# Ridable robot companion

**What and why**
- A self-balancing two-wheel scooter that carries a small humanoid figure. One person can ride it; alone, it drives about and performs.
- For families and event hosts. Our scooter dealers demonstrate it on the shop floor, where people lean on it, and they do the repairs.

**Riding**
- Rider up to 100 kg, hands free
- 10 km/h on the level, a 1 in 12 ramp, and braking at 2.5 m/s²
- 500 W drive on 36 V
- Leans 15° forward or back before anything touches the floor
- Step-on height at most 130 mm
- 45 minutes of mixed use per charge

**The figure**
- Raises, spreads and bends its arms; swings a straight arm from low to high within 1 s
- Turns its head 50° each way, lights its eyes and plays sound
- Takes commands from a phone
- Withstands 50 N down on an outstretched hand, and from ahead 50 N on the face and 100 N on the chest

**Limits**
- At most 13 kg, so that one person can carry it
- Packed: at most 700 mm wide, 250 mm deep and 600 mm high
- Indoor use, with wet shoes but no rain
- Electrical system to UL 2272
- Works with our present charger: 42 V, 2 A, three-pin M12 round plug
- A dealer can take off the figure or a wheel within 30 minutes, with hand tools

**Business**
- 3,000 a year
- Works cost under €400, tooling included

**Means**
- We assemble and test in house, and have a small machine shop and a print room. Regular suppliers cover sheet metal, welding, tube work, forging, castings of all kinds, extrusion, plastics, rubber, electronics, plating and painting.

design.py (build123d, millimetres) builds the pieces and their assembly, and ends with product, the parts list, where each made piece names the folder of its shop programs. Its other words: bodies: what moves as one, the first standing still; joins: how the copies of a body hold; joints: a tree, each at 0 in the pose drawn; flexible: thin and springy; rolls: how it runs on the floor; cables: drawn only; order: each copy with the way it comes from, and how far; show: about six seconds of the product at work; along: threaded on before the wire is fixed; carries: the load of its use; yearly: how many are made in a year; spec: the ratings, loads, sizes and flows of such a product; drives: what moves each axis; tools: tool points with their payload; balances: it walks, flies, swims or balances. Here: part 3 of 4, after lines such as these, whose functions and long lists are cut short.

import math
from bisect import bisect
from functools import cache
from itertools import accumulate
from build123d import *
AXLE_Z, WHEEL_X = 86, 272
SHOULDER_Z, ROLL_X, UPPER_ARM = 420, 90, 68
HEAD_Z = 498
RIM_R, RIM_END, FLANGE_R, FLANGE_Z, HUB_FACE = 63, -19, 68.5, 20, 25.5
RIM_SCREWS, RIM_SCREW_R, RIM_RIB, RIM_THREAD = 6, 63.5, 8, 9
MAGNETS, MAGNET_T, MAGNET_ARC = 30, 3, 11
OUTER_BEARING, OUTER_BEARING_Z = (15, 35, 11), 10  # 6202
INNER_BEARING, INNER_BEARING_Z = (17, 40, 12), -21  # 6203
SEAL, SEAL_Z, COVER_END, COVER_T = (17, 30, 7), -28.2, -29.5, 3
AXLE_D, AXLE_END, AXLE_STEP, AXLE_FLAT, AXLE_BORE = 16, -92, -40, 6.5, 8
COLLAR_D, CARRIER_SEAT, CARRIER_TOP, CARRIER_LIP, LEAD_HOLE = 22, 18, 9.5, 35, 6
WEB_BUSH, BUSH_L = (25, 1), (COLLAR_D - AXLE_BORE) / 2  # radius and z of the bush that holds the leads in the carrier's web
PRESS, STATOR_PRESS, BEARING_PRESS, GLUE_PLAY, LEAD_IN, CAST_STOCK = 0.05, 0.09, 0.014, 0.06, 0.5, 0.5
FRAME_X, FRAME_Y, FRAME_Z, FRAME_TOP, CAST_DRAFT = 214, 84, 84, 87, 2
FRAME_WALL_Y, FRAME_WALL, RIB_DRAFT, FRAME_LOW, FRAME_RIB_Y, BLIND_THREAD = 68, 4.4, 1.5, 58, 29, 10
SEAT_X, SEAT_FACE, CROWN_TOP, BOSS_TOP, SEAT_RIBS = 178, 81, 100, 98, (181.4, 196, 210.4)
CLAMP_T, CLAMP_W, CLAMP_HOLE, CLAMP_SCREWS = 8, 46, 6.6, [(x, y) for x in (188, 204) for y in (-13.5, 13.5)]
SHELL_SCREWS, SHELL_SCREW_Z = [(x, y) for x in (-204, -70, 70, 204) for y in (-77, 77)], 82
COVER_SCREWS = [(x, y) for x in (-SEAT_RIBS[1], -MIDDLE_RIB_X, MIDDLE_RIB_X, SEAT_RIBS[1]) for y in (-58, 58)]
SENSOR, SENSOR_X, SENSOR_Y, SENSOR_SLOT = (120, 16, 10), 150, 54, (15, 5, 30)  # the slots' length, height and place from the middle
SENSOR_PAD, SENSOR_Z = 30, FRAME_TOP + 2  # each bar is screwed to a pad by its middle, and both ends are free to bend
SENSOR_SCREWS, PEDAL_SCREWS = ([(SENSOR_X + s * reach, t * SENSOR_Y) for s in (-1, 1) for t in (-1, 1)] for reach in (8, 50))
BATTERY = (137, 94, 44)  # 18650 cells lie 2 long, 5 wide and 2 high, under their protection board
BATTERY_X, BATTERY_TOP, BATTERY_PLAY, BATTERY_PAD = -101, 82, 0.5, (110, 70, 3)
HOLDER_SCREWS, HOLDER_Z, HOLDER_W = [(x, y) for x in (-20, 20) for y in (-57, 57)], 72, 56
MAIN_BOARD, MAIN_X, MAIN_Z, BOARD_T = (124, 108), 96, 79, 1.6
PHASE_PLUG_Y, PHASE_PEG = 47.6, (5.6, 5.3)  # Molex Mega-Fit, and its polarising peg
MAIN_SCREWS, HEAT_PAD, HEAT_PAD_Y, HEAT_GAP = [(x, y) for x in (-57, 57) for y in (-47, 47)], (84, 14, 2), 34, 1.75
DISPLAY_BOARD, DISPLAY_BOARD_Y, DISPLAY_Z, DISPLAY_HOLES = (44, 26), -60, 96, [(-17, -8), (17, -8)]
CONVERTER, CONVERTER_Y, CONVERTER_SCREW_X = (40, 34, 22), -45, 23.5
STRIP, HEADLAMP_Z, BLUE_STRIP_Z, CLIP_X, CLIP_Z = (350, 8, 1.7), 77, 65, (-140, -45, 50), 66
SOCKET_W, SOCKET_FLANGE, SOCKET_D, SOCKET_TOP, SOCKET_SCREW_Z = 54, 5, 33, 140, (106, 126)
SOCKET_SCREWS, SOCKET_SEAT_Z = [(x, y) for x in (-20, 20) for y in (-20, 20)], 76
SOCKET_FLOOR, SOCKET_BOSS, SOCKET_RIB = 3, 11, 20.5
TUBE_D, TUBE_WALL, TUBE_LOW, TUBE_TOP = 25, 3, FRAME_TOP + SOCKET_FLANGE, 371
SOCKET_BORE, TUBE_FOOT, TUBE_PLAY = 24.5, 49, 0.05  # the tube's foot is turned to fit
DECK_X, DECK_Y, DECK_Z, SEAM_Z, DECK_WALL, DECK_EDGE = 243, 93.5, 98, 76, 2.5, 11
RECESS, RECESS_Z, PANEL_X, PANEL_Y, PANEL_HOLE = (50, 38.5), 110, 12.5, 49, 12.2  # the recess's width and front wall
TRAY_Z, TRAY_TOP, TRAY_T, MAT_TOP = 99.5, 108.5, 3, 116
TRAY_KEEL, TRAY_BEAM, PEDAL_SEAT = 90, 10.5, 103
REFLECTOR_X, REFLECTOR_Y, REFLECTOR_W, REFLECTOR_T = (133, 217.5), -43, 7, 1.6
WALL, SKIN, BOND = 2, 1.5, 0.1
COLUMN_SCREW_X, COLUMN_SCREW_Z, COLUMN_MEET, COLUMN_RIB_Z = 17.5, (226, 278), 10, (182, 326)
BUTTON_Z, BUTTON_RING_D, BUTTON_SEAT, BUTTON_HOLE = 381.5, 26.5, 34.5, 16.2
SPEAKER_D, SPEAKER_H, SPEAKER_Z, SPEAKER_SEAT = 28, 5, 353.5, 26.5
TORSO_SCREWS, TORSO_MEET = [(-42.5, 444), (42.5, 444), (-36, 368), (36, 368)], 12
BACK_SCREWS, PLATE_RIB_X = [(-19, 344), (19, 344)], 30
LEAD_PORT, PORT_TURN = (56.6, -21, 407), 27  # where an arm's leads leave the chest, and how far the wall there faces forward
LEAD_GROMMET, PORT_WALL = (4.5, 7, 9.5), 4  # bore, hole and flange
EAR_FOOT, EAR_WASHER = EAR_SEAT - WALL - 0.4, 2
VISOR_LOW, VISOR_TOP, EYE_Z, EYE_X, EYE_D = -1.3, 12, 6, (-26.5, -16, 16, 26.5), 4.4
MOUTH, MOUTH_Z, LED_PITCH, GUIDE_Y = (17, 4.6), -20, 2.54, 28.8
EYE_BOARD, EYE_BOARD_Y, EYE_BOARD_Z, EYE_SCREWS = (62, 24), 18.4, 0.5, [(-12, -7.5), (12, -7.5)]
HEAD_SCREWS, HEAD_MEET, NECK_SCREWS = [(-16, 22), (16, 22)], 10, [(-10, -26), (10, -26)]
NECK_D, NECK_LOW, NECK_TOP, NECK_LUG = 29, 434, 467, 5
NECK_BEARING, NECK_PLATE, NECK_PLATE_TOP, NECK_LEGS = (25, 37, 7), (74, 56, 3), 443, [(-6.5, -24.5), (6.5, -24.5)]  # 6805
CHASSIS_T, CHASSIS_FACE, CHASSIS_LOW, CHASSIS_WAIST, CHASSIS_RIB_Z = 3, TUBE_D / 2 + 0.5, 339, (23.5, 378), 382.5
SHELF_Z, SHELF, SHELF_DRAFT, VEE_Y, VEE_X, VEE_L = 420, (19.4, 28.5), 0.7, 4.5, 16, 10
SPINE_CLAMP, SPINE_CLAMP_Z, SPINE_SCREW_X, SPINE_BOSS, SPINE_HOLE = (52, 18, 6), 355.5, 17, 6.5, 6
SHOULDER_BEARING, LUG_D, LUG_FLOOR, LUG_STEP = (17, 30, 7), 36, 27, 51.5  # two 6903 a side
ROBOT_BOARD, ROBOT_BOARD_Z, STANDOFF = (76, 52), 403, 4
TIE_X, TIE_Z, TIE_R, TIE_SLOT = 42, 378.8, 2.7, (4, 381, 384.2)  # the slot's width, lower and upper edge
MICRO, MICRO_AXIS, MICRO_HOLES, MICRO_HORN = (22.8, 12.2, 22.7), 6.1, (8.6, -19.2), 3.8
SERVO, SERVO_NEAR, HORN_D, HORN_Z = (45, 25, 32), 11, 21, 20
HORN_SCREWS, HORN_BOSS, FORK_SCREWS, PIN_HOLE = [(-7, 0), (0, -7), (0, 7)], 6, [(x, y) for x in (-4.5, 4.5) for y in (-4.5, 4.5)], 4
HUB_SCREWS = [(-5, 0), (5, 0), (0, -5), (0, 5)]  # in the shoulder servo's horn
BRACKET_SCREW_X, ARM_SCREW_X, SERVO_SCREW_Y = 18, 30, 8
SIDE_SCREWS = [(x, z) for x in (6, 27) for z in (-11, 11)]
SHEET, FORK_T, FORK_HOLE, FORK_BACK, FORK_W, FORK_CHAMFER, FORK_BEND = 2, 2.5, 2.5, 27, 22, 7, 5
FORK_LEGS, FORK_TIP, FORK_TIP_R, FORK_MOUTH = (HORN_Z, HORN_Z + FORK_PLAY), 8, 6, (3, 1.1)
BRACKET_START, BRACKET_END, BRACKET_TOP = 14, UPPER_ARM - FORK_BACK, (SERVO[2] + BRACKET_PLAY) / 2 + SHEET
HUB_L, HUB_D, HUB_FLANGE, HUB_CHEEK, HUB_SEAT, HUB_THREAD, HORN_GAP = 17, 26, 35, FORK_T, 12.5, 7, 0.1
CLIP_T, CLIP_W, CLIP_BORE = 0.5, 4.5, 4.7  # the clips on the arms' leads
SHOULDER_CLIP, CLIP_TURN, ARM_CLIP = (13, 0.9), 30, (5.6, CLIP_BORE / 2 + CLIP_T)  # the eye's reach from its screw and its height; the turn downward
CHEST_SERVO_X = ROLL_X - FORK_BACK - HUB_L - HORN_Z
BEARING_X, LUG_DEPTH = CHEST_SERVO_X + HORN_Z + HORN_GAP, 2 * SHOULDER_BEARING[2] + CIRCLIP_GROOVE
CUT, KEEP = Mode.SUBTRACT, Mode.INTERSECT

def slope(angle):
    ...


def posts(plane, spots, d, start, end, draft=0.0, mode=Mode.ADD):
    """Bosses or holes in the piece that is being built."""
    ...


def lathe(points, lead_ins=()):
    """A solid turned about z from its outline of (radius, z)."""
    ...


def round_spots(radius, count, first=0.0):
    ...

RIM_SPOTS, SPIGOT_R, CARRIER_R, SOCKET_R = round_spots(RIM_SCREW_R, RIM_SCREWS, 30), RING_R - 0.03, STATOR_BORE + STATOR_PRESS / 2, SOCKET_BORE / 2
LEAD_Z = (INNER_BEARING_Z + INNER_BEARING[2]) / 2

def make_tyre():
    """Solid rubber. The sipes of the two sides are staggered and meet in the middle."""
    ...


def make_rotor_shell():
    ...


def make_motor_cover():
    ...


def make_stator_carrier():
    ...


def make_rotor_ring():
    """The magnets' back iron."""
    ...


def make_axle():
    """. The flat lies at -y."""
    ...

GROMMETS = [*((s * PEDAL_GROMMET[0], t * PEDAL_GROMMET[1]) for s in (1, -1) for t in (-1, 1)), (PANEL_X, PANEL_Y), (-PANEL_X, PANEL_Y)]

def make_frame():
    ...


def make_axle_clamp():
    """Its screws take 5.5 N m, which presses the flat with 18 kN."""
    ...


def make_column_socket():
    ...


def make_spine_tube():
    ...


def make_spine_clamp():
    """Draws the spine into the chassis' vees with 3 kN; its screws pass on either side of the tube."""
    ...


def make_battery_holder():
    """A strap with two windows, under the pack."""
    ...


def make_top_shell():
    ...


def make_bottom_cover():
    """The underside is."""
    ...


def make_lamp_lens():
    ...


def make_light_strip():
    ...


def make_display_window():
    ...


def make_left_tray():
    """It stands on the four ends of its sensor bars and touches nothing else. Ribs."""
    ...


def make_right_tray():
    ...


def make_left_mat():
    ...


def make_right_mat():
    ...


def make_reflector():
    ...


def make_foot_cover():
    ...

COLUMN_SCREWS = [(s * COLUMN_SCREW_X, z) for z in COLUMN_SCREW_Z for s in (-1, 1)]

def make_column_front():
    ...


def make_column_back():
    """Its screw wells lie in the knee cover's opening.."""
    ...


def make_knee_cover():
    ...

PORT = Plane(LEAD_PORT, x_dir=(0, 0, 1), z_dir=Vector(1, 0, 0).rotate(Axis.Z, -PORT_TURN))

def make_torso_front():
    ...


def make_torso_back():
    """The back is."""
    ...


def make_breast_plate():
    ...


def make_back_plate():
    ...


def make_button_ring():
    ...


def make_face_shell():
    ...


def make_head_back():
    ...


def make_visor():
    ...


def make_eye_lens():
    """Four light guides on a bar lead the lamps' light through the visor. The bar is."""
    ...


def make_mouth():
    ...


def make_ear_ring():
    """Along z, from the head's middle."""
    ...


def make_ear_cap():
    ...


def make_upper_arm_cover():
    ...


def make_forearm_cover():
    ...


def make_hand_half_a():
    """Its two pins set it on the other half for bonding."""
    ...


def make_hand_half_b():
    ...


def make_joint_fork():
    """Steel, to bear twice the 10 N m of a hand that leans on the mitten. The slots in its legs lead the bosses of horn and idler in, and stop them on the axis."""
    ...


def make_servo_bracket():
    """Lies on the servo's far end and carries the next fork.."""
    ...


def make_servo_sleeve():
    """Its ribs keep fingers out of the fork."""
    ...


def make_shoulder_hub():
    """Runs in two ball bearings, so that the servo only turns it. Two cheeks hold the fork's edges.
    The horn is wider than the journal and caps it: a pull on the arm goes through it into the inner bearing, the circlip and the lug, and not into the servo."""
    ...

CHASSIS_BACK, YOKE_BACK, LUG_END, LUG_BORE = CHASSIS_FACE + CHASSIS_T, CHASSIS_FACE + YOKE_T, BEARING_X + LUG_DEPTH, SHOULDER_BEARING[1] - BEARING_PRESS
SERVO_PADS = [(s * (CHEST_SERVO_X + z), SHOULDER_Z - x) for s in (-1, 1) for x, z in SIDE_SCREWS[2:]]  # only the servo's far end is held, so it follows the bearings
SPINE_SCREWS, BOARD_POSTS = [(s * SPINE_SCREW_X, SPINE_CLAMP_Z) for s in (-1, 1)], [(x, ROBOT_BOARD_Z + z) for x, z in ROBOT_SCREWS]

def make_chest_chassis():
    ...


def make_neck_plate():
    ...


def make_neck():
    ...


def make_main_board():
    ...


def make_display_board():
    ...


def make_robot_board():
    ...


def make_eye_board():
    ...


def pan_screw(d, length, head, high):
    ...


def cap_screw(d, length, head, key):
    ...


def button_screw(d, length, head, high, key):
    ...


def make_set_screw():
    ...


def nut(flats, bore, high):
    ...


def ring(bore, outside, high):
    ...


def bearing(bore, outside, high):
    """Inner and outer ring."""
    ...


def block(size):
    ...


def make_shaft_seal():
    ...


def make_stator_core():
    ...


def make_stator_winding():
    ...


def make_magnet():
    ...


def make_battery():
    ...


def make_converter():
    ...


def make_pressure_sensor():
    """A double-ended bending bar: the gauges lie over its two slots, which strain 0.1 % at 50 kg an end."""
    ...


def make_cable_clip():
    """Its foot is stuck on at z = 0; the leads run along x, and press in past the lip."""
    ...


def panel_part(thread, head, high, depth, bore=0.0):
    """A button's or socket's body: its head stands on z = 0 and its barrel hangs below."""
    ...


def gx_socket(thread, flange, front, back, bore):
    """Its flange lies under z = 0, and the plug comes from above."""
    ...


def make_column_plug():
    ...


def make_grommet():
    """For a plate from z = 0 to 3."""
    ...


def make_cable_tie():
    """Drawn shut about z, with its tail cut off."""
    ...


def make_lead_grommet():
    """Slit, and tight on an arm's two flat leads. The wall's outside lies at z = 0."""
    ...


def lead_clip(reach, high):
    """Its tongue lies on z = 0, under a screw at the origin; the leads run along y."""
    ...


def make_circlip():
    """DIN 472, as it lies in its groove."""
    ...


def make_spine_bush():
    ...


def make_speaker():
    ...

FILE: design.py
def make_led():
    with BuildPart() as led:
        add(lathe([(0, 0), (2.9, 0), (2.9, 1), (2.5, 1), (2.5, 6.1), (0, 6.1)]))
        with Locations((0, 0, 6.1)):
            Sphere(2.5, arc_size1=0, align=(Align.CENTER, Align.CENTER, Align.MIN))
        with GridLocations(LED_PITCH, 1, 2, 1):
            Box(0.5, 0.5, 4, align=(Align.CENTER, Align.CENTER, Align.MAX))
    return led.part


SERVO_FACE_SCREWS = [(x, s * SERVO_SCREW_Y) for x in (BRACKET_SCREW_X, ARM_SCREW_X) for s in (-1, 1)]


def make_servo_case():
    with BuildPart() as case:
        with BuildSketch():
            with Locations((SERVO[0] / 2 - SERVO_NEAR, 0)):
                RectangleRounded(SERVO[0], SERVO[1], 1.5)
            Circle(3.05, mode=CUT)
        extrude(amount=SERVO[2] / 2, both=True)
        chamfer([edge for face in case.faces().filter_by(Axis.Z) for edge in face.outer_wire().edges()], LEAD_IN)
        for s in (-1, 1):
            posts(Plane.XY, SERVO_FACE_SCREWS, 2, s * SERVO[2] / 2, s * (SERVO[2] / 2 - 6), mode=CUT)
            posts(Plane.XZ, SIDE_SCREWS, 2, s * SERVO[1] / 2, s * (SERVO[1] / 2 - 5), mode=CUT)
    return case.part


def make_servo_output():
    """Horn, shaft and idler, the idler drawn out to the fork's leg."""
    r, boss, case, (horn, idler) = HORN_D / 2, HORN_BOSS / 2, SERVO[2] / 2 + 0.1, FORK_LEGS
    disc = lambda face: [(boss, face - horn + case), (r, face - horn + case), (r, face), (boss, face), (boss, face + FORK_T - 0.2), (0, face + FORK_T - 0.2)]
    with BuildPart() as output:
        add(lathe([(x, -z) for x, z in disc(idler)[::-1]] + disc(horn), [(r, horn), (r, -idler)]))
        posts(Plane.XY, HORN_SCREWS, 2, -idler, horn, mode=CUT)
    return output.part


def make_shoulder_output():
    """The shaft with its horn, and no idler."""
    r, case = HORN_D / 2, SERVO[2] / 2 + 0.1
    with BuildPart() as output:
        add(lathe([(0, -SERVO[2] / 2), (3, -SERVO[2] / 2), (3, case), (r, case), (r, HORN_Z), (0, HORN_Z)]))
        posts(Plane.XY, HUB_SCREWS, 2, case, HORN_Z, mode=CUT)
    return output.part


def make_micro_case():
    """Its ears lie on z = 0, and its long end points to -y."""
    with BuildPart() as case:
        with Locations((0, MICRO_AXIS - MICRO[0] / 2, 0)):
            add(Pos(Z=6.8 - MICRO[2]) * block((MICRO[1], MICRO[0], MICRO[2])))
            add(block((MICRO[1], 32.3, 2.5)))
        posts(Plane.XY, [(0, 0)], 11.6, 6.8, 10.4)
        posts(Plane.XY, [(0, 0)], 4.9, 6.8, 11, mode=CUT)
        posts(Plane.XY, [(0, y) for y in MICRO_HOLES], 2.2, -1, 3, mode=CUT)
    return case.part


def make_micro_output():
    top = NECK_LOW - SHELF_Z
    with BuildPart() as output:
        add(lathe([(0, 6.9), (2.4, 6.9), (2.4, 10.5), (6, 10.5), (6, top), (0, top)]))
        posts(Plane.XY, [(s * MICRO_HORN, 0) for s in (-1, 1)], 2, top, 10, mode=CUT)
    return output.part


# Places. The robot faces -y, so its left is +x; of two copies the first is the left or the front one.

UP, DOWN, AHEAD, BEHIND = (0, 0, 1), (0, 0, -1), (0, -1, 0), (0, 1, 0)
SIDES, OVER = [Rot(Z=0), Rot(Z=180)], [Rot(X=0), Rot(X=180)]
WHEELS = [side * Pos(WHEEL_X, 0, AXLE_Z) * Plane.YZ.location for side in SIDES]
LIMBS = [side * Pos(ROLL_X + k * UPPER_ARM, 0, SHOULDER_Z) for side in SIDES for k in (0, 1)]
CHEST_SERVOS = [Plane((s * CHEST_SERVO_X, 0, SHOULDER_Z), x_dir=DOWN, z_dir=(s, 0, 0)).location for s in (1, -1)]
SKULL = Pos(Z=HEAD_Z)
EARS = [SKULL * side * Plane.YZ.location for side in SIDES]
CLAMP_Z, ROBOT_BOARD_Y = AXLE_Z - AXLE_FLAT - CLAMP_T, CHASSIS_BACK + STANDOFF
POWER_BUTTON, CHARGE_SOCKET = (PANEL_X, PANEL_Y, RECESS_Z), (-PANEL_X, PANEL_Y, RECESS_Z - DECK_WALL)
SHOULDER_SEATS = [[place * Pos(Z=HORN_Z + HORN_GAP + z) for z in (0, SHOULDER_BEARING[2], LUG_DEPTH - SHOULDER_BEARING[2])] for place in CHEST_SERVOS]  # bearing, circlip, bearing
PORTS = [Plane((s * LEAD_PORT[0], *LEAD_PORT[1:]), x_dir=UP, z_dir=(s * PORT.z_dir.X, PORT.z_dir.Y, 0)).location for s in (1, -1)]
CHEST_BUTTON, COLUMN_CONNECTOR = (0, -BUTTON_SEAT - 1.8, BUTTON_Z), (0, 0, FRAME_TOP + SOCKET_FLOOR)


def facing(point, way):
    """The place of a part at point with its z along way."""
    return Plane(point, x_dir=(0, 1, 0) if way[0] else (1, 0, 0), z_dir=way).location


def shoulder_clip(s):
    """Under the lower front screw of the left (1) or right (-1) shoulder's fork."""
    y, z = FORK_SCREWS[0]
    return Plane((s * (ROLL_X - FORK_BACK + FORK_T), y, SHOULDER_Z + z), x_dir=Vector(AHEAD).rotate(Axis.X, CLIP_TURN), z_dir=(s, 0, 0)).location


def arm_clip(s):
    """Under the lower front screw of an upper arm's bracket."""
    return Plane((s * (ROLL_X + BRACKET_SCREW_X), -SERVO_SCREW_Y, SHOULDER_Z - BRACKET_TOP), x_dir=BEHIND, z_dir=DOWN).location


def on_clip(place):
    """A screw's place, raised by the tongue where a clip lies under it."""
    clipped = any((place.position - clip(s).position).length < 0.1 for clip in (shoulder_clip, arm_clip) for s in (1, -1))
    return place * Pos(Z=CLIP_T * clipped)


def on_wall(x, z, side):
    """A place on the outside of the frame's front (-1) or back (1) wall."""
    return facing((x, side * (FRAME_WALL_Y + FRAME_WALL / 2 - (FRAME_Z + 0.5 - z) * slope(RIB_DRAFT)), z), (0, side, -slope(RIB_DRAFT)))


if __name__ == "__main__":
    metric = {2: (4, 1.6), 3: (5.6, 2.4), 4: (8, 3.1)}
    m2x5, m2x6, m2x8, m2x16, m3x6, m3x8, m4x10 = (pan_screw(d, length, *metric[d]) for d, length in ((2, 5), (2, 6), (2, 8), (2, 16), (3, 6), (3, 8), (4, 10)))
    st22x6, st29x6, st29x9, st29x13 = (pan_screw(d, length, 1.9 * d, 0.83 * d) for d, length in ((2.2, 6.5), (2.9, 6.5), (2.9, 9.5), (2.9, 13)))
    m5x12, m5x40, m6x20, m6x25 = button_screw(5, 12, 9.5, 2.75, 3), button_screw(5, 40, 9.5, 2.75, 3), cap_screw(6, 20, 10, 5), cap_screw(6, 25, 10, 5)
    bearing_6202, bearing_6203, bearing_6903, bearing_6805 = bearing(*OUTER_BEARING), bearing(*INNER_BEARING), bearing(*SHOULDER_BEARING), bearing(*NECK_BEARING)
    tyre, rotor_shell, motor_cover, carrier, rotor_ring, axle = make_tyre(), make_rotor_shell(), make_motor_cover(), make_stator_carrier(), make_rotor_ring(), make_axle()
    core, winding, magnet, seal, clamp, sensor = make_stator_core(), make_stator_winding(), make_magnet(), make_shaft_seal(), make_axle_clamp(), make_pressure_sensor()
    reflector, heat_pad, set_screw, cable_tie, knee_cover = make_reflector(), block(HEAT_PAD), make_set_screw(), make_cable_tie(), make_knee_cover()
    servo_case, servo_output, hub, fork, bracket, sleeve = make_servo_case(), make_servo_output(), make_shoulder_hub(), make_joint_fork(), make_servo_bracket(), make_servo_sleeve()
    upper_cover, fore_cover, hand_a, hand_b = make_upper_arm_cover(), make_forearm_cover(), make_hand_half_a(), make_hand_half_b()
    ear_ring, ear_cap, ear_washer, led = make_ear_ring(), make_ear_cap(), ring(2.4, 12, EAR_WASHER), make_led()
    shoulder_output, circlip, clip, lead_grommet = make_shoulder_output(), make_circlip(), make_cable_clip(), make_lead_grommet()
    long_clip, short_clip = lead_clip(*SHOULDER_CLIP), lead_clip(*ARM_CLIP)
    grommet, lead_bush = make_grommet(), ring(LEAD_HOLE - 1, LEAD_HOLE - GLUE_PLAY, BUSH_L)
    assembly = Compound(children=[
        Location((0, 0, 0)) * make_frame(),  # Frame-1
        *[Pos(*spot, FRAME_Z) * grommet for spot in GROMMETS],  # Grommet
        on_wall(0, HEADLAMP_Z, -1) * block(STRIP),  # Headlamp strip-1
        on_wall(0, BLUE_STRIP_Z, -1) * block(STRIP),  # LED strip-1
        *[on_wall(x, CLIP_Z, 1) * clip for x in CLIP_X],  # Cable clip
        *[wheel * axle for wheel in WHEELS],  # Axle
        *[wheel * place * lead_bush for place in (facing((0, -COLLAR_D / 2, LEAD_Z), BEHIND), Pos(0, -WEB_BUSH[0], WEB_BUSH[1])) for wheel in WHEELS],  # Lead bush
        *[wheel * carrier for wheel in WHEELS],  # Stator carrier
        *[wheel * core for wheel in WHEELS],  # Stator core
        *[wheel * winding for wheel in WHEELS],  # Stator winding
        *[wheel * rotor_shell for wheel in WHEELS],  # Rotor shell
        *[wheel * rotor_ring for wheel in WHEELS],  # Rotor ring
        *[wheel * Rot(Z=360 * k / MAGNETS) * magnet for wheel in WHEELS for k in range(MAGNETS)],  # Rotor magnet
        *[wheel * tyre for wheel in WHEELS],  # Tyre
        *[wheel * motor_cover for wheel in WHEELS],  # Motor cover
        *[wheel * Pos(Z=SEAL_Z) * seal for wheel in WHEELS],  # Shaft seal
        *[wheel * Pos(Z=OUTER_BEARING_Z) * bearing_6202[0] for wheel in WHEELS],  # Shell bearing inner ring
        *[wheel * Pos(Z=OUTER_BEARING_Z) * bearing_6202[1] for wheel in WHEELS],  # Shell bearing outer ring
        *[wheel * Pos(Z=INNER_BEARING_Z) * bearing_6203[0] for wheel in WHEELS],  # Cover bearing inner ring
        *[wheel * Pos(Z=INNER_BEARING_Z) * bearing_6203[1] for wheel in WHEELS],  # Cover bearing outer ring
        *[wheel * facing((*spot, RIM_END - COVER_T), DOWN) * m4x10 for wheel in WHEELS for spot in RIM_SPOTS],  # Motor screw, thread lock
        *[side * Pos((SEAT_X + FRAME_X) / 2, 0, CLAMP_Z) * clamp for side in SIDES],  # Axle clamp
        *[side * facing((*spot, CLAMP_Z), DOWN) * m6x25 for side in SIDES for spot in CLAMP_SCREWS],  # Clamp screw, thread lock
        facing(COLUMN_CONNECTOR, DOWN) * gx_socket(16, 19, 11.5, 7.5, 13.2),  # Column connector-1
        facing((0, 0, FRAME_TOP), DOWN) * nut(18, 16, 2),  # Column connector nut-1
        facing(COLUMN_CONNECTOR, DOWN) * make_column_plug(),  # Column plug-1
        Location((0, 0, FRAME_TOP)) * make_column_socket(),  # Column socket-1
        *[facing((*spot, SOCKET_SEAT_Z), DOWN) * m6x20 for spot in SOCKET_SCREWS],  # Socket screw, thread lock
        Location((0, 0, TUBE_LOW)) * make_spine_tube(),  # Spine tube-1
        Location((0, 0, TUBE_TOP)) * make_spine_bush(),  # Spine bush-1
        *[facing((0, SOCKET_R - TUBE_PLAY / 2 + 10 - sunk, z), BEHIND) * set_screw for z, sunk in zip(SOCKET_SCREW_Z, (0, TUBE_WALL - 0.5))],  # Set screw, thread lock
        Location((0, DISPLAY_BOARD_Y, DISPLAY_Z)) * make_display_board(),  # Display board-1
        *[Pos(x, DISPLAY_BOARD_Y + y, DISPLAY_Z + BOARD_T) * st29x6 for x, y in DISPLAY_HOLES],  # Display screw
        Location((0, 0, 0)) * make_top_shell(),  # Top shell-1
        Location((0, 0, 0)) * make_lamp_lens(),  # Lamp lens-1
        Location((0, 0, 0)) * make_display_window(),  # Display window-1
        facing(POWER_BUTTON, UP) * panel_part(12, 14, 3.5, 22),  # Power button-1
        Pos(Z=-DECK_WALL) * facing(POWER_BUTTON, DOWN) * nut(14, 12, 3),  # Power button nut-1
        facing(CHARGE_SOCKET, UP) * gx_socket(12, 15, 9.5, 6.5, 9.6),  # Charge socket-1
        Pos(Z=DECK_WALL) * facing(CHARGE_SOCKET, UP) * nut(14, 12, 2),  # Charge socket nut-1
        *[facing((*spot, SHELL_SCREW_Z), DOWN) * st29x13 for spot in SHELL_SCREWS],  # Shell screw
        *[side * Pos(SENSOR_X, s * SENSOR_Y, SENSOR_Z) * sensor for side in SIDES for s in (-1, 1)],  # Pressure sensor
        *[side * facing((*spot, FRAME_Z), DOWN) * m5x12 for side in SIDES for spot in SENSOR_SCREWS],  # Sensor screw, thread lock
        Location((0, 0, 0)) * make_left_tray(),  # Left pedal tray-1
        Location((0, 0, 0)) * make_right_tray(),  # Right pedal tray-1
        Location((0, 0, 0)) * make_left_mat(),  # Left pedal mat-1
        Location((0, 0, 0)) * make_right_mat(),  # Right pedal mat-1
        *[Pos(Y=REFLECTOR_Y) * side * Pos(sum(REFLECTOR_X) / 2, 0, MAT_TOP - REFLECTOR_T - 0.1) * reflector for side in SIDES],  # Pedal reflector
        *[side * Pos(*spot, PEDAL_SEAT) * m4x10 for side in SIDES for spot in PEDAL_SCREWS],  # Pedal screw
        *[Pos(MAIN_X, s * HEAT_PAD_Y, MAIN_Z) * heat_pad for s in (-1, 1)],  # Thermal pad
        facing((MAIN_X, 0, MAIN_Z), DOWN) * make_main_board(),  # Main board-1
        *[facing((MAIN_X + x, y, MAIN_Z - BOARD_T), DOWN) * m3x8 for x, y in MAIN_SCREWS],  # Main board screw
        facing((0, CONVERTER_Y, MAIN_Z), DOWN) * make_converter(),  # Converter-1
        *[facing((s * CONVERTER_SCREW_X, CONVERTER_Y, MAIN_Z - 2), DOWN) * m3x8 for s in (-1, 1)],  # Converter screw
        facing((BATTERY_X, 0, FRAME_Z), DOWN) * block(BATTERY_PAD),  # Battery pad-1
        facing((BATTERY_X, 0, BATTERY_TOP), DOWN) * make_battery(),  # Battery-1
        Location((BATTERY_X, 0, 0)) * make_battery_holder(),  # Battery holder-1
        *[facing((BATTERY_X + x, y, HOLDER_Z - DECK_WALL), DOWN) * m4x10 for x, y in HOLDER_SCREWS],  # Holder screw
        Location((0, 0, 0)) * make_bottom_cover(),  # Bottom cover-1
        Location((0, 0, 0)) * make_light_strip(),  # Light strip-1
        *[facing((*spot, FRAME_LOW - DECK_WALL), DOWN) * m4x10 for spot in COVER_SCREWS],  # Cover screw
        Location((0, 0, 0)) * make_foot_cover(),  # Foot cover-1
        Location((0, 0, 0)) * make_column_front(),  # Column front-1
        Rot(Z=180) * make_column_back(),  # Column back-1
        *[facing((x, WALL - COLUMN_MEET, z), BEHIND) * st29x9 for x, z in COLUMN_SCREWS],  # Column screw
        *[side * knee_cover for side in SIDES],  # Knee cover
        Location((0, 0, 0)) * make_chest_chassis(),  # Chest chassis-1
        facing((0, -TUBE_D / 2, SPINE_CLAMP_Z), AHEAD) * make_spine_clamp(),  # Spine clamp-1
        *[facing((x, -TUBE_D / 2 - SPINE_CLAMP[2], z), AHEAD) * m5x40 for x, z in SPINE_SCREWS],  # Spine screw, thread lock
        *[place * bearing_6903[0] for seats in SHOULDER_SEATS for place in seats[::2]],  # Shoulder bearing inner ring
        *[place * bearing_6903[1] for seats in SHOULDER_SEATS for place in seats[::2]],  # Shoulder bearing outer ring
        *[seats[1] * circlip for seats in SHOULDER_SEATS],  # Bearing circlip
        *[place * servo_case for place in CHEST_SERVOS],  # Shoulder servo case
        *[place * shoulder_output for place in CHEST_SERVOS],  # Shoulder servo output
        *[facing((x, YOKE_BACK, z), BEHIND) * m2x8 for x, z in SERVO_PADS],  # Shoulder servo screw
        Location((0, 0, SHELF_Z)) * make_micro_case(),  # Neck servo case-1
        Location((0, 0, SHELF_Z)) * make_micro_output(),  # Neck servo output-1
        *[Pos(0, y, SHELF_Z + 2.5) * m2x5 for y in MICRO_HOLES],  # Neck servo screw
        Location((0, 0, 0)) * make_neck_plate(),  # Neck plate-1
        *[facing((*spot, SHELF_Z - CHASSIS_T - 0.03), DOWN) * st29x9 for spot in NECK_LEGS],  # Neck plate screw
        Location((0, 0, NECK_PLATE_TOP - NECK_BEARING[2])) * bearing_6805[0],  # Neck bearing inner ring-1
        Location((0, 0, NECK_PLATE_TOP - NECK_BEARING[2])) * bearing_6805[1],  # Neck bearing outer ring-1
        Location((0, 0, 0)) * make_neck(),  # Neck-1
        *[Pos(s * MICRO_HORN, 0, NECK_LOW + WALL) * m2x5 for s in (-1, 1)],  # Neck horn screw
        facing((0, ROBOT_BOARD_Y, ROBOT_BOARD_Z), BEHIND) * make_robot_board(),  # Robot board-1
        *[facing((x, ROBOT_BOARD_Y + BOARD_T, z), BEHIND) * m2x8 for x, z in BOARD_POSTS],  # Robot board screw
        *[facing((s * TIE_X, CHASSIS_FACE + CHASSIS_T / 2, TIE_Z), (1, 0, 0)) * cable_tie for s in (1, -1)],  # Cable tie
        Location((0, 0, 0)) * make_torso_front(),  # Torso front-1
        Location((0, 0, 0)) * make_breast_plate(),  # Breast plate-1
        *[port * lead_grommet for port in PORTS],  # Lead grommet
        facing((0, -BUTTON_SEAT, BUTTON_Z), AHEAD) * make_button_ring(),  # Button ring-1
        facing(CHEST_BUTTON, AHEAD) * panel_part(16, 17, 1.6, 24),  # Chest button-1
        facing((0, WALL - BUTTON_SEAT, BUTTON_Z), BEHIND) * nut(18, 16, 3),  # Chest button nut-1
        facing((0, -SPEAKER_SEAT, SPEAKER_Z), AHEAD) * make_speaker(),  # Speaker-1
        Rot(Z=180) * make_torso_back(),  # Torso back-1
        Rot(Z=180) * make_back_plate(),  # Back plate-1
        *[facing((x, WALL - TORSO_MEET, z), BEHIND) * st29x9 for x, z in TORSO_SCREWS],  # Torso screw
        *[facing((x, CHASSIS_BACK + WALL, z), BEHIND) * m3x6 for x, z in BACK_SCREWS],  # Back screw
        *[place * Pos(Z=HORN_Z) * hub for place in CHEST_SERVOS],  # Shoulder hub
        *[limb * fork for limb in LIMBS],  # Joint fork
        *[place * Pos(*spot, HORN_Z + HUB_SEAT) * m2x16 for place in CHEST_SERVOS for spot in HUB_SCREWS],  # Hub screw, thread lock
        *[shoulder_clip(s) * long_clip for s in (1, -1)],  # Shoulder lead clip
        *[on_clip(limb * facing((FORK_T - FORK_BACK, *spot), (1, 0, 0))) * m2x8 for limb in LIMBS[::2] for spot in FORK_SCREWS],  # Shoulder fork screw, thread lock
        *[limb * facing((FORK_T - FORK_BACK, *spot), (1, 0, 0)) * m2x5 for limb in LIMBS[1::2] for spot in FORK_SCREWS],  # Fork screw, thread lock
        *[limb * servo_case for limb in LIMBS],  # Arm servo case
        *[limb * servo_output for limb in LIMBS],  # Arm servo output
        *[limb * sleeve for limb in LIMBS],  # Servo sleeve
        *[limb * bracket for limb in LIMBS],  # Servo bracket
        *[arm_clip(s) * short_clip for s in (1, -1)],  # Arm lead clip
        *[on_clip(limb * over * Pos(*spot, BRACKET_TOP)) * m2x6 for limb in LIMBS for over in OVER for spot in SERVO_FACE_SCREWS[:2]],  # Bracket screw
        *[limb * over * Pos(*spot, leg + FORK_T) * m2x6 for limb in LIMBS for over, leg in zip(OVER, FORK_LEGS) for spot in HORN_SCREWS],  # Horn screw, thread lock
        *[limb * over * upper_cover for limb in LIMBS[::2] for over in OVER],  # Upper arm cover
        *[limb * over * fore_cover for limb in LIMBS[1::2] for over in OVER],  # Forearm cover
        *[limb * over * Pos(*spot, BRACKET_TOP + 1.5) * m2x8 for limb in LIMBS for over in OVER for spot in SERVO_FACE_SCREWS[2:]],  # Arm cover screw
        *[limb * over * hand_a for limb, over in zip(LIMBS[1::2], OVER)],  # Hand half A
        *[limb * over * hand_b for limb, over in zip(LIMBS[1::2], OVER[::-1])],  # Hand half B
        SKULL * make_face_shell(),  # Face shell-1
        SKULL * make_visor(),  # Visor-1
        SKULL * make_eye_lens(),  # Eye lens-1
        SKULL * make_mouth(),  # Mouth-1
        SKULL * facing((0, -EYE_BOARD_Y, EYE_BOARD_Z), AHEAD) * make_eye_board(),  # Eye board-1
        *[SKULL * facing((x, -EYE_BOARD_Y - BOARD_T, EYE_Z), AHEAD) * led for x in EYE_X],  # Eye LED
        *[SKULL * facing((x, -EYE_BOARD_Y, z), BEHIND) * st22x6 for x, z in EYE_SCREWS],  # Eye board screw
        *[ear * ear_ring for ear in EARS],  # Ear ring
        *[ear * ear_cap for ear in EARS],  # Ear cap
        *[ear * facing((0, 0, EAR_FOOT), DOWN) * ear_washer for ear in EARS],  # Ear washer
        *[ear * facing((0, 0, EAR_FOOT - EAR_WASHER), DOWN) * st22x6 for ear in EARS],  # Ear screw
        SKULL * Rot(Z=180) * make_head_back(),  # Head back-1
        *[SKULL * facing((x, WALL - HEAD_MEET, z), BEHIND) * st29x9 for x, z in HEAD_SCREWS],  # Head screw
        *[SKULL * facing((x, NECK_LUG / 2 + WALL, z), BEHIND) * st29x13 for x, z in NECK_SCREWS],  # Neck screw
    ])


def batch(name, count, k=0):
    """The k-th batch of so many copies of a piece."""
    return [f"{name}-{k * count + n + 1}" for n in range(count)]


def each(names, k=0):
    """The k-th copy of each of these pieces."""
    return [f"{name}-{k + 1}" for name in names]


def put(copies, way=None, travel=40):
    return {"put": [copies] if isinstance(copies, str) else copies, **({"from": list(way), "travel": travel} if way else {})}


def made(material, finish, *names):
    return {name: {"folder": name.lower().replace(" ", "_"), "material": material, "finish": finish} for name in names}


def standard(size, *names):
    return {name: {"bought": size} for name in names}


def unit(what, material, finish, grams, threads=()):
    return {"bought": what, "material": material, "finish": finish, "grams": grams, **({"threads": list(threads)} if threads else {})}


def thread(d, pitch, start, end, male=False):
    return {"male": male, "d": d, "pitch": pitch, "from": list(start), "to": list(end)}


WHITE, GREY, BLACK, SMOKED = "#f4f4f1 plastic", "#8d8f92 plastic", "#17171a plastic", "#1c1014 plastic"
BUS_SERVO = "serial bus servo 45 x 25 x 32 with round horns and floating idler, metal gears, potentiometer, 6 V, 1.5 N m, 2.2 A at stall"
MICRO_SERVO = "hobby servo micro 13 g with round horn, metal gears, potentiometer, 6 V, 0.2 N m"
STATOR = "wound brushless hub motor stator 105 x 25, 27 slots, 36 V 250 W, 15 N m peak, 0.75 N m/A, 0.3 ohm, Hall sensors"
GX16, GX12 = "keyed round panel connector M16, 8 pins, 5 A each", "round charging socket M12, 3 pins, 42 V 2 A"
POWER, CHEST = "sealed metal power push button M12, latching, 2 A", "plastic panel push button 16 mm, momentary, flush, 3 A"
CASE_THREADS = [*(thread(2, 0.4, (x, y, s * SERVO[2] / 2), (x, y, s * (SERVO[2] / 2 - 6))) for x, y in SERVO_FACE_SCREWS for s in (-1, 1)),
                *(thread(2, 0.4, (x, s * SERVO[1] / 2, z), (x, s * (SERVO[1] / 2 - 5), z)) for x, z in SIDE_SCREWS for s in (-1, 1))]
HORN_THREADS = [thread(2, 0.4, (x, y, s * face), (x, y, s * (face - HORN_Z + SERVO[2] / 2 + 0.1))) for x, y in HORN_SCREWS for s, face in zip((1, -1), FORK_LEGS)]
HUB_THREADS = [thread(2, 0.4, (x, y, HORN_Z), (x, y, SERVO[2] / 2 + 0.1)) for x, y in HUB_SCREWS]
SENSOR_THREADS = [thread(d, pitch, (x - SENSOR_X, 0, 0), (x - SENSOR_X, 0, SENSOR[2])) for spots, d, pitch in ((SENSOR_SCREWS, 5, 0.8), (PEDAL_SCREWS, 4, 0.7)) for x, _ in spots[::2]]
HANDS = [("left", 1), ("right", -1)]
MOTOR_SCREW, CLAMP_SCREW, SOCKET_SCREW, SET_SCREW, SENSOR_SCREW, HUB_SCREW, SHOULDER_FORK_SCREW, FORK_SCREW, HORN_SCREW, SPINE_SCREW = (
    f"{name} screw, thread lock" for name in ("Motor", "Clamp", "Socket", "Set", "Sensor", "Hub", "Shoulder fork", "Fork", "Horn", "Spine"))
SHOULDER_RINGS = ["Shoulder bearing inner ring", "Shoulder bearing outer ring"]
FLAT_LEAD = 1.3  # thickness of a servo's flat lead of three cores, 22 AWG


def wheel_steps(k):
    name, s = HANDS[k]
    outside, inside, one = (s, 0, 0), (-s, 0, 0), lambda *names: each(names, k)
    return [
        {"group": f"{name} stator", "steps": [put(one("Axle")), put(one("Lead bush"), DOWN, 10), put(one("Stator carrier"), outside, 45), put(f"Lead bush-{k + 3}", outside, 15),
                                              put(one("Stator core", "Stator winding"), outside, 45)]},
        {"group": f"{name} magnet ring", "steps": [put(one("Rotor ring")), put(batch("Rotor magnet", MAGNETS, k), inside, 30)]},
        {"group": f"{name} motor cover", "steps": [put(one("Motor cover")), put(one("Shaft seal"), outside, 25), put(one("Cover bearing inner ring", "Cover bearing outer ring"), outside, 20)]},
        {"group": f"{name} wheel", "steps": [
            put(one("Rotor shell")), put(one("Shell bearing inner ring", "Shell bearing outer ring"), inside, 45), put(f"@{name} magnet ring", inside), put(one("Tyre"), inside, 55),
            put(f"@{name} stator", inside, 55), put(f"@{name} motor cover", inside, 95), put(batch(MOTOR_SCREW, RIM_SCREWS, k), inside, 15)]},
        put(f"@{name} wheel", DOWN, 110), put(one("Axle clamp"), DOWN), put(batch(CLAMP_SCREW, 4, k), DOWN)]


def pedal_steps(k):
    name = HANDS[k][0]
    return [put(batch("Pressure sensor", 2, k), UP, 25), put(batch(SENSOR_SCREW, 4, k), DOWN), put(f"{name.title()} pedal tray-1", UP, 25), put(batch("Pedal screw", 4, k), UP, 20),
            {"group": f"{name} mat", "steps": [put(f"{name.title()} pedal mat-1"), put(f"Pedal reflector-{k + 1}", UP, 10)]}, put(f"@{name} mat", UP, 10)]


def shoulder_steps(k):
    """The hub finds the servo's place, and the servo's own screws go in last."""
    out = (HANDS[k][1], 0, 0)
    return [put(each(SHOULDER_RINGS, 2 * k), out, 18), put(f"Bearing circlip-{k + 1}", out, 10), put(each(SHOULDER_RINGS, 2 * k + 1), out, 10),
            put(each(["Shoulder servo case", "Shoulder servo output"], k), AHEAD, 45), put(f"Shoulder hub-{k + 1}", out, 18), put(batch(HUB_SCREW, 4, k), out, 25)]

def arm_steps(k):
    name, s = HANDS[k]
    out, steps = (s, 0, 0), [put(f"Joint fork-{2 * k + 1}", (s, 0, 0), 15), put(f"Shoulder lead clip-{k + 1}", (s, 0, 0), 10), put(batch(SHOULDER_FORK_SCREW, 4, k), (s, 0, 0), 15)]
    for n, joint in ((2 * k, "roll"), (2 * k + 1, "elbow")):
        own = [put(each(["Arm servo case", "Arm servo output"], n)), put(f"Servo sleeve-{n + 1}", UP), put(f"Servo bracket-{n + 1}", out, 30),
               put(batch("Bracket screw", 2, 2 * n), UP, 10), put(batch("Bracket screw", 2, 2 * n + 1), DOWN, 10)]
        if joint == "roll":
            own.insert(-1, put(f"Arm lead clip-{k + 1}", DOWN, 10))
            own += [put(f"Joint fork-{n + 2}", out, 10), put(batch(FORK_SCREW, 4, k), out, 10)]
        steps += [{"group": f"{name} {joint} servo", "steps": own}, put(f"@{name} {joint} servo", out), put(batch(HORN_SCREW, 3, 2 * n), UP, 10), put(batch(HORN_SCREW, 3, 2 * n + 1), DOWN, 10)]
    top, low = each(["Hand half A", "Hand half B"], k)[::s]
    return steps + [
        put(f"Upper arm cover-{2 * k + 1}", UP), put(f"Upper arm cover-{2 * k + 2}", DOWN), put(batch("Arm cover screw", 2, 4 * k), UP, 20), put(batch("Arm cover screw", 2, 4 * k + 1), DOWN, 20),
        put(f"Forearm cover-{2 * k + 2}", DOWN), put(batch("Arm cover screw", 2, 4 * k + 3), DOWN, 20),
        {"group": f"{name} hand", "steps": [put(low), put(top, UP, 10)]}, put(f"@{name} hand", UP), put(f"Forearm cover-{2 * k + 1}", UP), put(batch("Arm cover screw", 2, 4 * k + 2), UP, 20)]


def ear_steps(k):
    name, s = HANDS[k]
    return [{"group": f"{name} ear", "steps": [put(f"Ear cap-{k + 1}"), *(put(f"{piece}-{k + 1}", (-s, 0, 0), 10) for piece in ("Ear ring", "Ear washer", "Ear screw"))]}, put(f"@{name} ear", BEHIND, 25)]


def figure_steps():
    """The figure is built and tried on the bench, and stands in the scooter on four screws and one plug."""
    return [
        put("Column socket-1"), put("Column connector-1", UP, 65), put("Column connector nut-1", DOWN, 15), put("Spine tube-1", UP, 55), put("Spine bush-1", UP, 10), put(batch(SET_SCREW, 2), BEHIND, 15),
        put("Foot cover-1", UP, 280), put("Column front-1", AHEAD), put("Column back-1", BEHIND), put(batch("Column screw", len(COLUMN_SCREWS)), BEHIND, 60), put("Knee cover-1", AHEAD), put("Knee cover-2", BEHIND),
        {"group": "chest", "steps": [
            put("Chest chassis-1"), put(each(["Neck servo case", "Neck servo output"]), UP, 25), put(batch("Neck servo screw", 2), UP, 20),
            *shoulder_steps(0), *shoulder_steps(1), put(batch("Shoulder servo screw", 4), BEHIND, 10),
            put("Neck plate-1", UP, 20), put(batch("Neck plate screw", 2), DOWN, 15), put(each(["Neck bearing inner ring", "Neck bearing outer ring"]), UP, 10), put("Neck-1", UP, 15), put(batch("Neck horn screw", 2), UP, 45),
            put("Robot board-1", BEHIND, 10), put(batch("Robot board screw", 4), BEHIND, 15), {**put(batch("Cable tie", 2)), "in_place": "tied"}]},
        put("@chest", BEHIND, 45), put("Spine clamp-1", AHEAD, 20), put(batch(SPINE_SCREW, 2), AHEAD, 45),
        {"group": "chest front", "steps": [put("Torso front-1"), put("Breast plate-1", AHEAD, 45), put(batch("Lead grommet", 2), BEHIND, 30),
                                           put("Speaker-1", BEHIND), put("Button ring-1", AHEAD, 10), put("Chest button-1", AHEAD, 30), put("Chest button nut-1", BEHIND)]},
        {"group": "chest back", "steps": [put("Torso back-1"), put("Back plate-1", BEHIND, 45)]},
        *arm_steps(0), *arm_steps(1),
        {"group": "eyes", "steps": [put("Eye board-1"), put(batch("Eye LED", 4), AHEAD, 10)]},
        {"group": "face", "steps": [put("Face shell-1"), put("Visor-1", AHEAD, 30), put("Eye lens-1", BEHIND, 45), put("Mouth-1", AHEAD, 10), put("@eyes", BEHIND, 35), put(batch("Eye board screw", 2), BEHIND, 30)]},
        put("@face", AHEAD, 25), *ear_steps(0), *ear_steps(1), put("Head back-1", BEHIND), put(batch("Head screw", 2), BEHIND, 55), put(batch("Neck screw", 2), BEHIND, 45),
        put("@chest front", AHEAD),  # its leads are plugged in from the open back
        put("@chest back", BEHIND, 45), put(batch("Torso screw", 4), BEHIND, 60), put(batch("Back screw", 2), BEHIND, 30)]


def side_bodies(k):
    name = HANDS[k][0]
    link = lambda n: [*each(["Arm servo case", "Servo sleeve", "Servo bracket"], n), *batch("Bracket screw", 4, n), *batch("Arm cover screw", 4, n)]
    forked = lambda n: [*each(["Joint fork", "Arm servo output"], n), *batch(HORN_SCREW, 6, n)]
    return {
        f"{name} wheel": [*each(["Tyre", "Rotor shell", "Rotor ring", "Motor cover", "Shaft seal", "Shell bearing outer ring", "Cover bearing outer ring"], k), *batch("Rotor magnet", MAGNETS, k), *batch(MOTOR_SCREW, RIM_SCREWS, k)],
        f"{name} shoulder": [*each(["Shoulder servo output", "Shoulder hub", "Shoulder lead clip"], k), *batch(SHOULDER_RINGS[0], 2, k), *batch(HUB_SCREW, 4, k), *batch(SHOULDER_FORK_SCREW, 4, k), *forked(2 * k)],
        f"{name} upper arm": [*link(2 * k), *batch("Upper arm cover", 2, k), f"Arm lead clip-{k + 1}", *batch(FORK_SCREW, 4, k), *forked(2 * k + 1)],
        f"{name} forearm": [*link(2 * k + 1), *batch("Forearm cover", 2, k), *each(["Hand half A", "Hand half B"], k)]}


def side_joints(k):
    name, s = HANDS[k]
    hinge = lambda joint, on, moves, x, z, axis, *span: {"name": f"{name} {joint}", "type": "hinge", "on": on, "moves": f"{name} {moves}", "at": [s * x, 0, z], "axis": axis, **({"range": list(span)} if span else {})}
    # The ranges are the controller's, which also keeps the hands off the column
    return [hinge("wheel", "deck", "wheel", WHEEL_X, AXLE_Z, [1, 0, 0]),
            hinge("shoulder pitch", "deck", "shoulder", CHEST_SERVO_X + HORN_Z, SHOULDER_Z, [1, 0, 0], -120, 120),
            hinge("shoulder roll", f"{name} shoulder", "upper arm", ROLL_X, SHOULDER_Z, [0, 0, -s], -85, 85),
            hinge("elbow", f"{name} upper arm", "forearm", ROLL_X + UPPER_ARM, SHOULDER_Z, [0, 0, -s], -85, 85)]


def side_drives(k):
    name, servo = HANDS[k][0], {"rated": 0.5, "peak": 1.5, "speed": 300}
    return [{"joint": f"{name} wheel", "by": each(["Stator core", "Rotor ring"], k), "rated": 8, "peak": 15, "speed": 2100},
            {"joint": f"{name} shoulder pitch", "by": each(["Shoulder servo case", "Shoulder servo output"], k), **servo},
            {"joint": f"{name} shoulder roll", "by": each(["Arm servo case", "Arm servo output"], 2 * k), **servo},
            {"joint": f"{name} elbow", "by": each(["Arm servo case", "Arm servo output"], 2 * k + 1), **servo}]


def side_joins(k):
    pairs = [("Stator carrier", "Axle", "press"), ("Stator core", "Stator carrier", "press"), ("Rotor ring", "Rotor shell", "press"),
             ("Shell bearing outer ring", "Rotor shell", "press"), ("Cover bearing outer ring", "Motor cover", "press"),
             ("Tyre", "Rotor shell", "press"),  # stretched over the rim and keyed on its ribs
             ("Shaft seal", "Motor cover", "press"),
             ("Lead bush", "Axle", "glue"), ("Hand half A", "Hand half B", "glue")]
    mat, tray = (f"{HANDS[k][0].title()} pedal {piece}-1" for piece in ("mat", "tray"))
    return [*([*each([a, b], k), how] for a, b, how in pairs), *([magnet, f"Rotor ring-{k + 1}", "glue"] for magnet in batch("Rotor magnet", MAGNETS, k)),
            *([race, "Chest chassis-1", "press"] for race in batch(SHOULDER_RINGS[1], 2, k)),
            [mat, tray, "snap"], [f"Pedal reflector-{k + 1}", mat, "glue"], [f"Knee cover-{k + 1}", f"Column {('front', 'back')[k]}-1", "glue"], [f"Cable tie-{k + 1}", "Chest chassis-1", "tie"],
            [f"Lead bush-{k + 3}", f"Stator carrier-{k + 1}", "glue"], [f"Bearing circlip-{k + 1}", "Chest chassis-1", "snap"], [f"Lead grommet-{k + 1}", "Torso front-1", "glue"]]


def pose(pitch, roll, elbow):
    """Both arms, each as (left, right)."""
    return {f"{name} {joint}": angles[k] for k, (name, _) in enumerate(HANDS) for joint, angles in (("shoulder pitch", pitch), ("shoulder roll", roll), ("elbow", elbow))}


def headings(points):
    spots = [Vector(*p[:3]) for p in points]
    runs = [(b - a).normalized() for a, b in zip(spots, spots[1:])]
    return [(a + b).normalized() for a, b in zip([runs[0], *runs], [*runs, runs[-1]])]


def cable(d, colour, *points):
    """Through points (x, y, z) on the deck, or (x, y, z, body)."""
    return {"d": d, "finish": f"{colour} rubber", "through": [[p[3] if len(p) > 3 else "deck", [round(v, 2) for v in p[:3]], [round(v, 3) for v in way]] for p, way in zip(points, headings(points))]}


def beside(points, shift):
    """The points moved aside, square to their way; shift holds at the first."""
    side = Vector(shift)
    for point, way in zip(points, headings(points)):
        side = (side - way * side.dot(way)).normalized() * Vector(shift).length
        yield *(Vector(*point[:3]) + side), *point[3:]


def pair(d, apart, *points):
    """A red and a black core side by side; apart runs from black to red at the first point."""
    return [cable(d, colour, *beside(points, Vector(apart) * s / 2)) for colour, s in (("red", 1), ("black", -1))]


def motor_cables(s, trunk, phase_way, hall_way):
    """Three phase cores and the Hall lead run together from the winding through the axle, and part near their plugs.
    They are potted in the bushes of web and axle, which hold them more than 2 mm from all that turns."""
    (r, bush), turn = WEB_BUSH, 5.5
    inside = [(38, 15.2), (r + turn, 15.2), (r + 1.6, 13.6), (r, bush + BUSH_L + 1.7), (r, bush + BUSH_L - 1), (r, bush + 2), (r, bush), (r - 1.6, LEAD_Z + 1.6), (r - turn, LEAD_Z), (15, LEAD_Z), (10, LEAD_Z), (4, LEAD_Z - 0.2)]
    winding = [(s * (WHEEL_X + z), 0, AXLE_Z - radius) for radius, z in inside] + [(s * x, 0, AXLE_Z) for x in (263, 250, 200, 184)]
    pins = [(MAIN_X + s * x, s * (y - PHASE_PLUG_Y)) for x, y in round_spots(4, 4, 45)[1:]]
    ends = [[(x + 2 * s, y, 50.5), (x, y, 56.5), (x, y, 61.5)] for x, y in pins] + [hall_way]
    return [cable(1.8, colour, *beside(winding + trunk + phase_way * (end is not hall_way), (x, y, 0)), *end)
            for colour, (x, y), end in zip(("yellow", "green", "blue", "white"), round_spots(1.3, 4, 45), ends)]


def arm_cables(k):
    """The roll and elbow leads are held at the chest's grommet, at the fork and under the upper arm, so that each axis has a loop of its own and nothing slides."""
    name, s = HANDS[k]
    side = lambda *points: [(s * p[0], *p[1:]) for p in points]
    fork, upper, fore, z, elbow = f"{name} shoulder", f"{name} upper arm", f"{name} forearm", SHOULDER_Z, ROLL_X + UPPER_ARM
    grommet = [tuple(PORT.from_local_coords((0, 0, depth))) for depth in (-PORT_WALL - 1.5, 1.5)]
    eye = [(*(shoulder_clip(1) * Pos(SHOULDER_CLIP[0], y, SHOULDER_CLIP[1])).position, fork) for y in (CLIP_W / 2, -CLIP_W / 2)]
    chest = [(35, 14.8, 376.9), (TIE_X, 14.5, 377.2), (47, 11, 377), (48.5, 4, 377.5), (47.5, -7, 381), (45.5, -14, 390), (45, -15.5, 400), (47.5, -16.6, 405.5), *grommet]
    pitch_loop = [(61, -25.5, z - 12), (62, -33, z - 10), (62.5, -40.5, z - 11), (64, -42.5, z - 17.5, fork), (66, -35, z - 22, fork), (66.4, -20, z - 21.5, fork), (66.4, -14.8, z - 18, fork), *eye]  # 65 long; 120 degrees take 47
    roll_loop = [(67, -19.8, z - 3, fork), (70.5, -20.5, z + 4, fork), (79, -20.2, z + 2.5, upper), (85.5, -20.3, z - 6, upper), (91, -19.3, z - 14.5, upper), (96, -16, z - 18.3, upper), (101, -9, z - 18.3, upper)]  # 68 long; 85 degrees take 60
    loops = side(*chest, *pitch_loop, *roll_loop)
    return [
        cable(FLAT_LEAD, "black", *side((9.5, 28.6, 390), (11.5, 32, 389), (17.5, 33, 386), (25, 30.5, 378.5), (31, 23, 374), (33, 11, 374.5), (33, 2, 377.5), (33, -1, 386))),  # shoulder pitch servo
        cable(FLAT_LEAD, "black", *side((18.5, 28.6, 390), (20.5, 31.5, 388.5), (25.5, 32, 383.5), (29, 26.5, 377), (31, 19.5, 375.9)), *beside(loops, (0, -0.7, 0)),
              *side((102.8, -5, z - 16, upper))),  # roll servo
        # The elbow's lead follows the fork's lower leg and crosses the joint on its axis, so that bending takes up none of its length
        cable(FLAT_LEAD, "black", *side((27.5, 28.6, 390), (28.5, 31, 387.5), (30.5, 30.5, 382), (31, 25.5, 377), (31.5, 19.5, 374.8)), *beside(loops, (0, 0.7, 0)),
              *side((104.5, -3, z - 20.5, upper), (111, -2.4, z - 21, upper), (120, -1.5, z - 20.5, upper), (126, -6, z - 20, upper), (129.5, -10.5, z - 18.5, upper), (134, -12.6, z - 17.2, upper),
                    (elbow - 17, -12.4, z - 19.3, upper), (elbow - 8, -12.5, z - 22.3, upper), (elbow - 4.5, -10, z - 24.6, upper), (elbow - 2.8, -4.5, z - 25.8, upper), (elbow, 0, z - 26, upper),
                    (elbow + 4.5, 3, z - 25.8, fore), (elbow + 10, 4, z - 24.4, fore), (elbow + 12.6, 4, z - 20.3, fore), (elbow + 12.8, 4, z - 16, fore)))]


def sensor_cables(t):
    """From the left and the right sensor at the front (-1) or the back (1)."""
    side = lambda *points: [(x, t * y, z) for x, y, z in points]
    return [
        cable(2, "white", *side((90, 54, 94), (80, 55, 94), (72, 57, 91.5), (68, 58, 85), (68.5, 58.5, 76), (75, 59, 68), (90, 59.5, 66), (135, 59.5, 65), (150, 56, 63), (155, 42, 60), (153.5, 26, 60), (153, 18.5, 64.5), (153, 17.3, 71.7))),
        cable(2, "white", *side((-90, 54, 94), (-80, 55, 94), (-70, 56, 92), (-64, 57, 85), (-62, 58, 74), (-57, 61, 61), (-45, 67.5, 54), (-30, 69, 53.5), (30, 69, 53.5), (45, 65, 55), (62, 62.5, 61), (135, 62.5, 61),
                                (152, 57, 58), (158, 38, 56), (155, 15, 57), (153, 7, 63.5), (153, 5.8, 71.7)))]


# Supply rails
#   36 V, 22 A lasting and 44 A peak: battery, through the 40 A blade fuse, to the two motor bridges on the main board. Both wheels at peak torque and the switched rail take 44 A together
#     the limits rise in steps: the controller's 20 A a bridge, the bridges' trip at 24 A each (52 A in all, which the fuse bears for minutes), and the pack's protection at 70 A
#     it is charged from 42 V, 2 A through the charge socket, a 3 A fuse and two diodes, and is full at 40.7 V
#   36 V switched, 3.5 A peak: the latching power button holds a transistor on; it feeds the 12 V converter and, through a 5 A fuse, the 6 V converter
#   12 V, 0.8 A: converter on the main board, for the gate drivers and the two LED strips; with the power button out the drivers have no supply, so that it stops the wheels without the controller
#   5 V and 3.3 V, 0.3 A: regulators on the main board, for Hall sensors, pressure sensors, inertial sensor, controller, buzzer and display board
#   6 V, 15 A: potted converter, over three pins a pole and up the spine to the robot board; all seven servos at stall take 14 A. 3.3 V for the robot's controller from its regulator, behind a diode and a capacitor
#     the column plug has three pins for plus (red), three for minus (black) and the link's ground, and two for the link, whose lead takes each board's TX to the other's RX
# Drivers and inputs
#   hub motors: a three-phase bridge each on the main board; three phase leads and five Hall leads through each axle. At 0.75 N m/A they take 10.7 A lasting and 20 A peak, and 31 V at 350 rpm and rated torque
#     the current is read both ways. Braking charges the battery, and lifts a full one to 42.0 V at rated and 42.7 V at peak torque; its protection opens at 43 V
#     the controller, calibrated at the final test, warns and tilts the rider back above 42.2 V, when the pack sags under 31 V, and when its thermistor reads 55 C
#   pressure sensors: four bridges with an amplifier each; they find the rider, and toe against heel steers
#   power button, charge socket, battery thermistor, display board, LED strips: a plug each on the main board, which does not drive while the charger is plugged in
#   the main board balances by itself, with or without a rider. If the link to the figure is lost, it sounds its buzzer and comes to a stand, still balancing
#   arm servos: drivers inside them, on the robot board's serial bus; each has its own lead, plug and resettable fuse
#   neck servo, eye board, speaker, chest button: a plug each on the robot board, the first two fused; it takes its commands by Bluetooth
# Rims under the pedals shed the water off wet shoes, a curb rings the motor leads' window, and the main board is coated. The figure is not sealed against rain.
CABLES = [
    *arm_cables(0), *arm_cables(1), *sensor_cables(-1), *sensor_cables(1),
    *motor_cables(1, [(175, -0.5, 83.5), (171, -2, 75), (167, -6, 62), (158, -13, 50), (146, -21, 46)], [(124, -37, 44), (108, -45.5, 44.5)], [(137, -21, 51), (134, -20.6, 61), (134, -20.6, 71.7)]),
    # The right wheel's leads stay under the frame, in clips on its back wall, and come out with the wheel
    *motor_cables(-1, [(-176.5, 0.5, 84), (-173, 2, 76), (-173, 8, 63), (-174, 20, 54), (-174.5, 36, 52), (-174, 54, 52), (-170, 67.5, 53), (-161, 73.6, 60), (-150, 73.4, 65.6), *((x, 73.4, CLIP_Z) for x in CLIP_X),
                       (60, 73.6, 65.3), (70, 72, 56.5), (76, 64.5, 48.5)], [(84, 54, 44.5)], [(74, 48, 45.5), (65, 30, 49), (58.5, 21.5, 60), (58, 20.6, 71.7)]),
    *pair(3.6, (0, -7.2, 0), (46, 0, 67.3), (45.5, 0, 57), (37, 3, 47), (20, 8.5, 42.5), (0, 11, 43), (-16, 10, 48.5), (-25, 8, 53), (BATTERY_X + BATTERY[0] / 2, 7, 54)),  # battery
    *pair(1.2, (0, 2, 0), (38, 0, 71.7), (37.5, 1, 64), (33, 6, 53), (25, 16, 47), (5, 21, 47), (-15, 21, 52), (-25, 20, 54), (BATTERY_X + BATTERY[0] / 2, 20, 54)),  # battery thermistor
    *pair(1.8, (0, -4, 0), (46, -16.5, 66.3), (45, -16, 58.5), (38, -11, 54), (24, 4, 54), (12, 24, 56), (-2, 40, 60), (-11, 47.5, 69), (-PANEL_X, PANEL_Y, 80), (-PANEL_X, PANEL_Y, 101)),  # charge socket
    *pair(1.8, (0, 4, 0), (46, 15.5, 66.3), (43, 14.5, 59.5), (33, 12.5, 56.5), (23, 3, 63), (14, -11.5, 65), (11, -22, 67), (10.5, -28, 67)),  # converter
    *pair(2.6, (2.8, 0, 0), (-10, -28, 66), (-10.5, -22.5, 63.5), (-20, -11, 53.5), (-16.5, -4.5, 42.5), (-8, 0, 41.5), (-2.5, 1.5, 47), (-1.5, 0, 56)),  # 6 V to the column
    cable(2.4, "white", (38, -21, 71.7), (37.5, -21, 62), (34, -19, 51), (24, -13, 43.5), (12, -5, 41.5), (4, -1, 47), (2.2, 0, 56)),  # link to the column
    *pair(1.2, (0, 2, 0), (41, 36, 71.7), (40.5, 36, 64), (34, 38, 59.5), (24, 42, 61), (15, 47.5, 69), (PANEL_X, PANEL_Y, 78), (PANEL_X, PANEL_Y, 88)),  # power button
    cable(3, "white", (19.4, -55, 93.2), (35, -55, 93.2), (51, -56, 94), (59, -57, 88.5), (62, -58, 82), (61.5, -58, 72), (57.5, -55, 63), (48, -43, 56.5), (42, -36, 62), (41, -33, 71.7)),  # display
    *pair(1.2, (-2, 0, 0), (133, -50, 71.7), (133, -49.5, 64), (135, -51, 56.5), (146, -56.5, 53), (167.5, -64.5, 52.5), (180.5, -70.5, 54), (183.5, -73, 59.5), (179.5, -73, 64.5), (175, -71.3, BLUE_STRIP_Z)),  # LED strip
    *pair(1.2, (-2, 0, 0), (142, -50, 71.7), (142, -50, 65), (143.5, -50.5, 56), (152, -54, 49), (172, -64, 47.5), (184, -71, 52), (187.5, -72.5, 66), (183, -72.5, 75.5), (175, -71.6, HEADLAMP_Z)),  # headlamp strip
    *pair(2.6, (-3, 0, 0), (0, 25, 385), (-1, 24, 377), (2, 24.5, 369.5), (9.5, 26.5, 365), (19.5, 24.5, 365), (27, 16, 365.5), (26.5, 5, 370), (23, -1, 379), (15.5, -2.5, 382), (7.5, -1.5, 378), (5, 0, 368), (6.5, 0, 339), (5, -1, 169), (5, 0, 125), (3, 0, 97.5)),  # 6 V up the spine
    cable(2.4, "white", (-3, 0, 97.5), (-5, 1, 124.5), (-5.5, -1, 169.5), (-6.5, 1, 340.5), (-5, 1, 369), (-8, -1, 377), (-15, -1, 380), (-23.5, 1, 376), (-27, 9.5, 368), (-26, 20.5, 365), (-21, 29.5, 367), (-15.5, 31, 373.5), (-14, 29.5, 377), (-14, 27.3, 380.4)),  # link up the spine
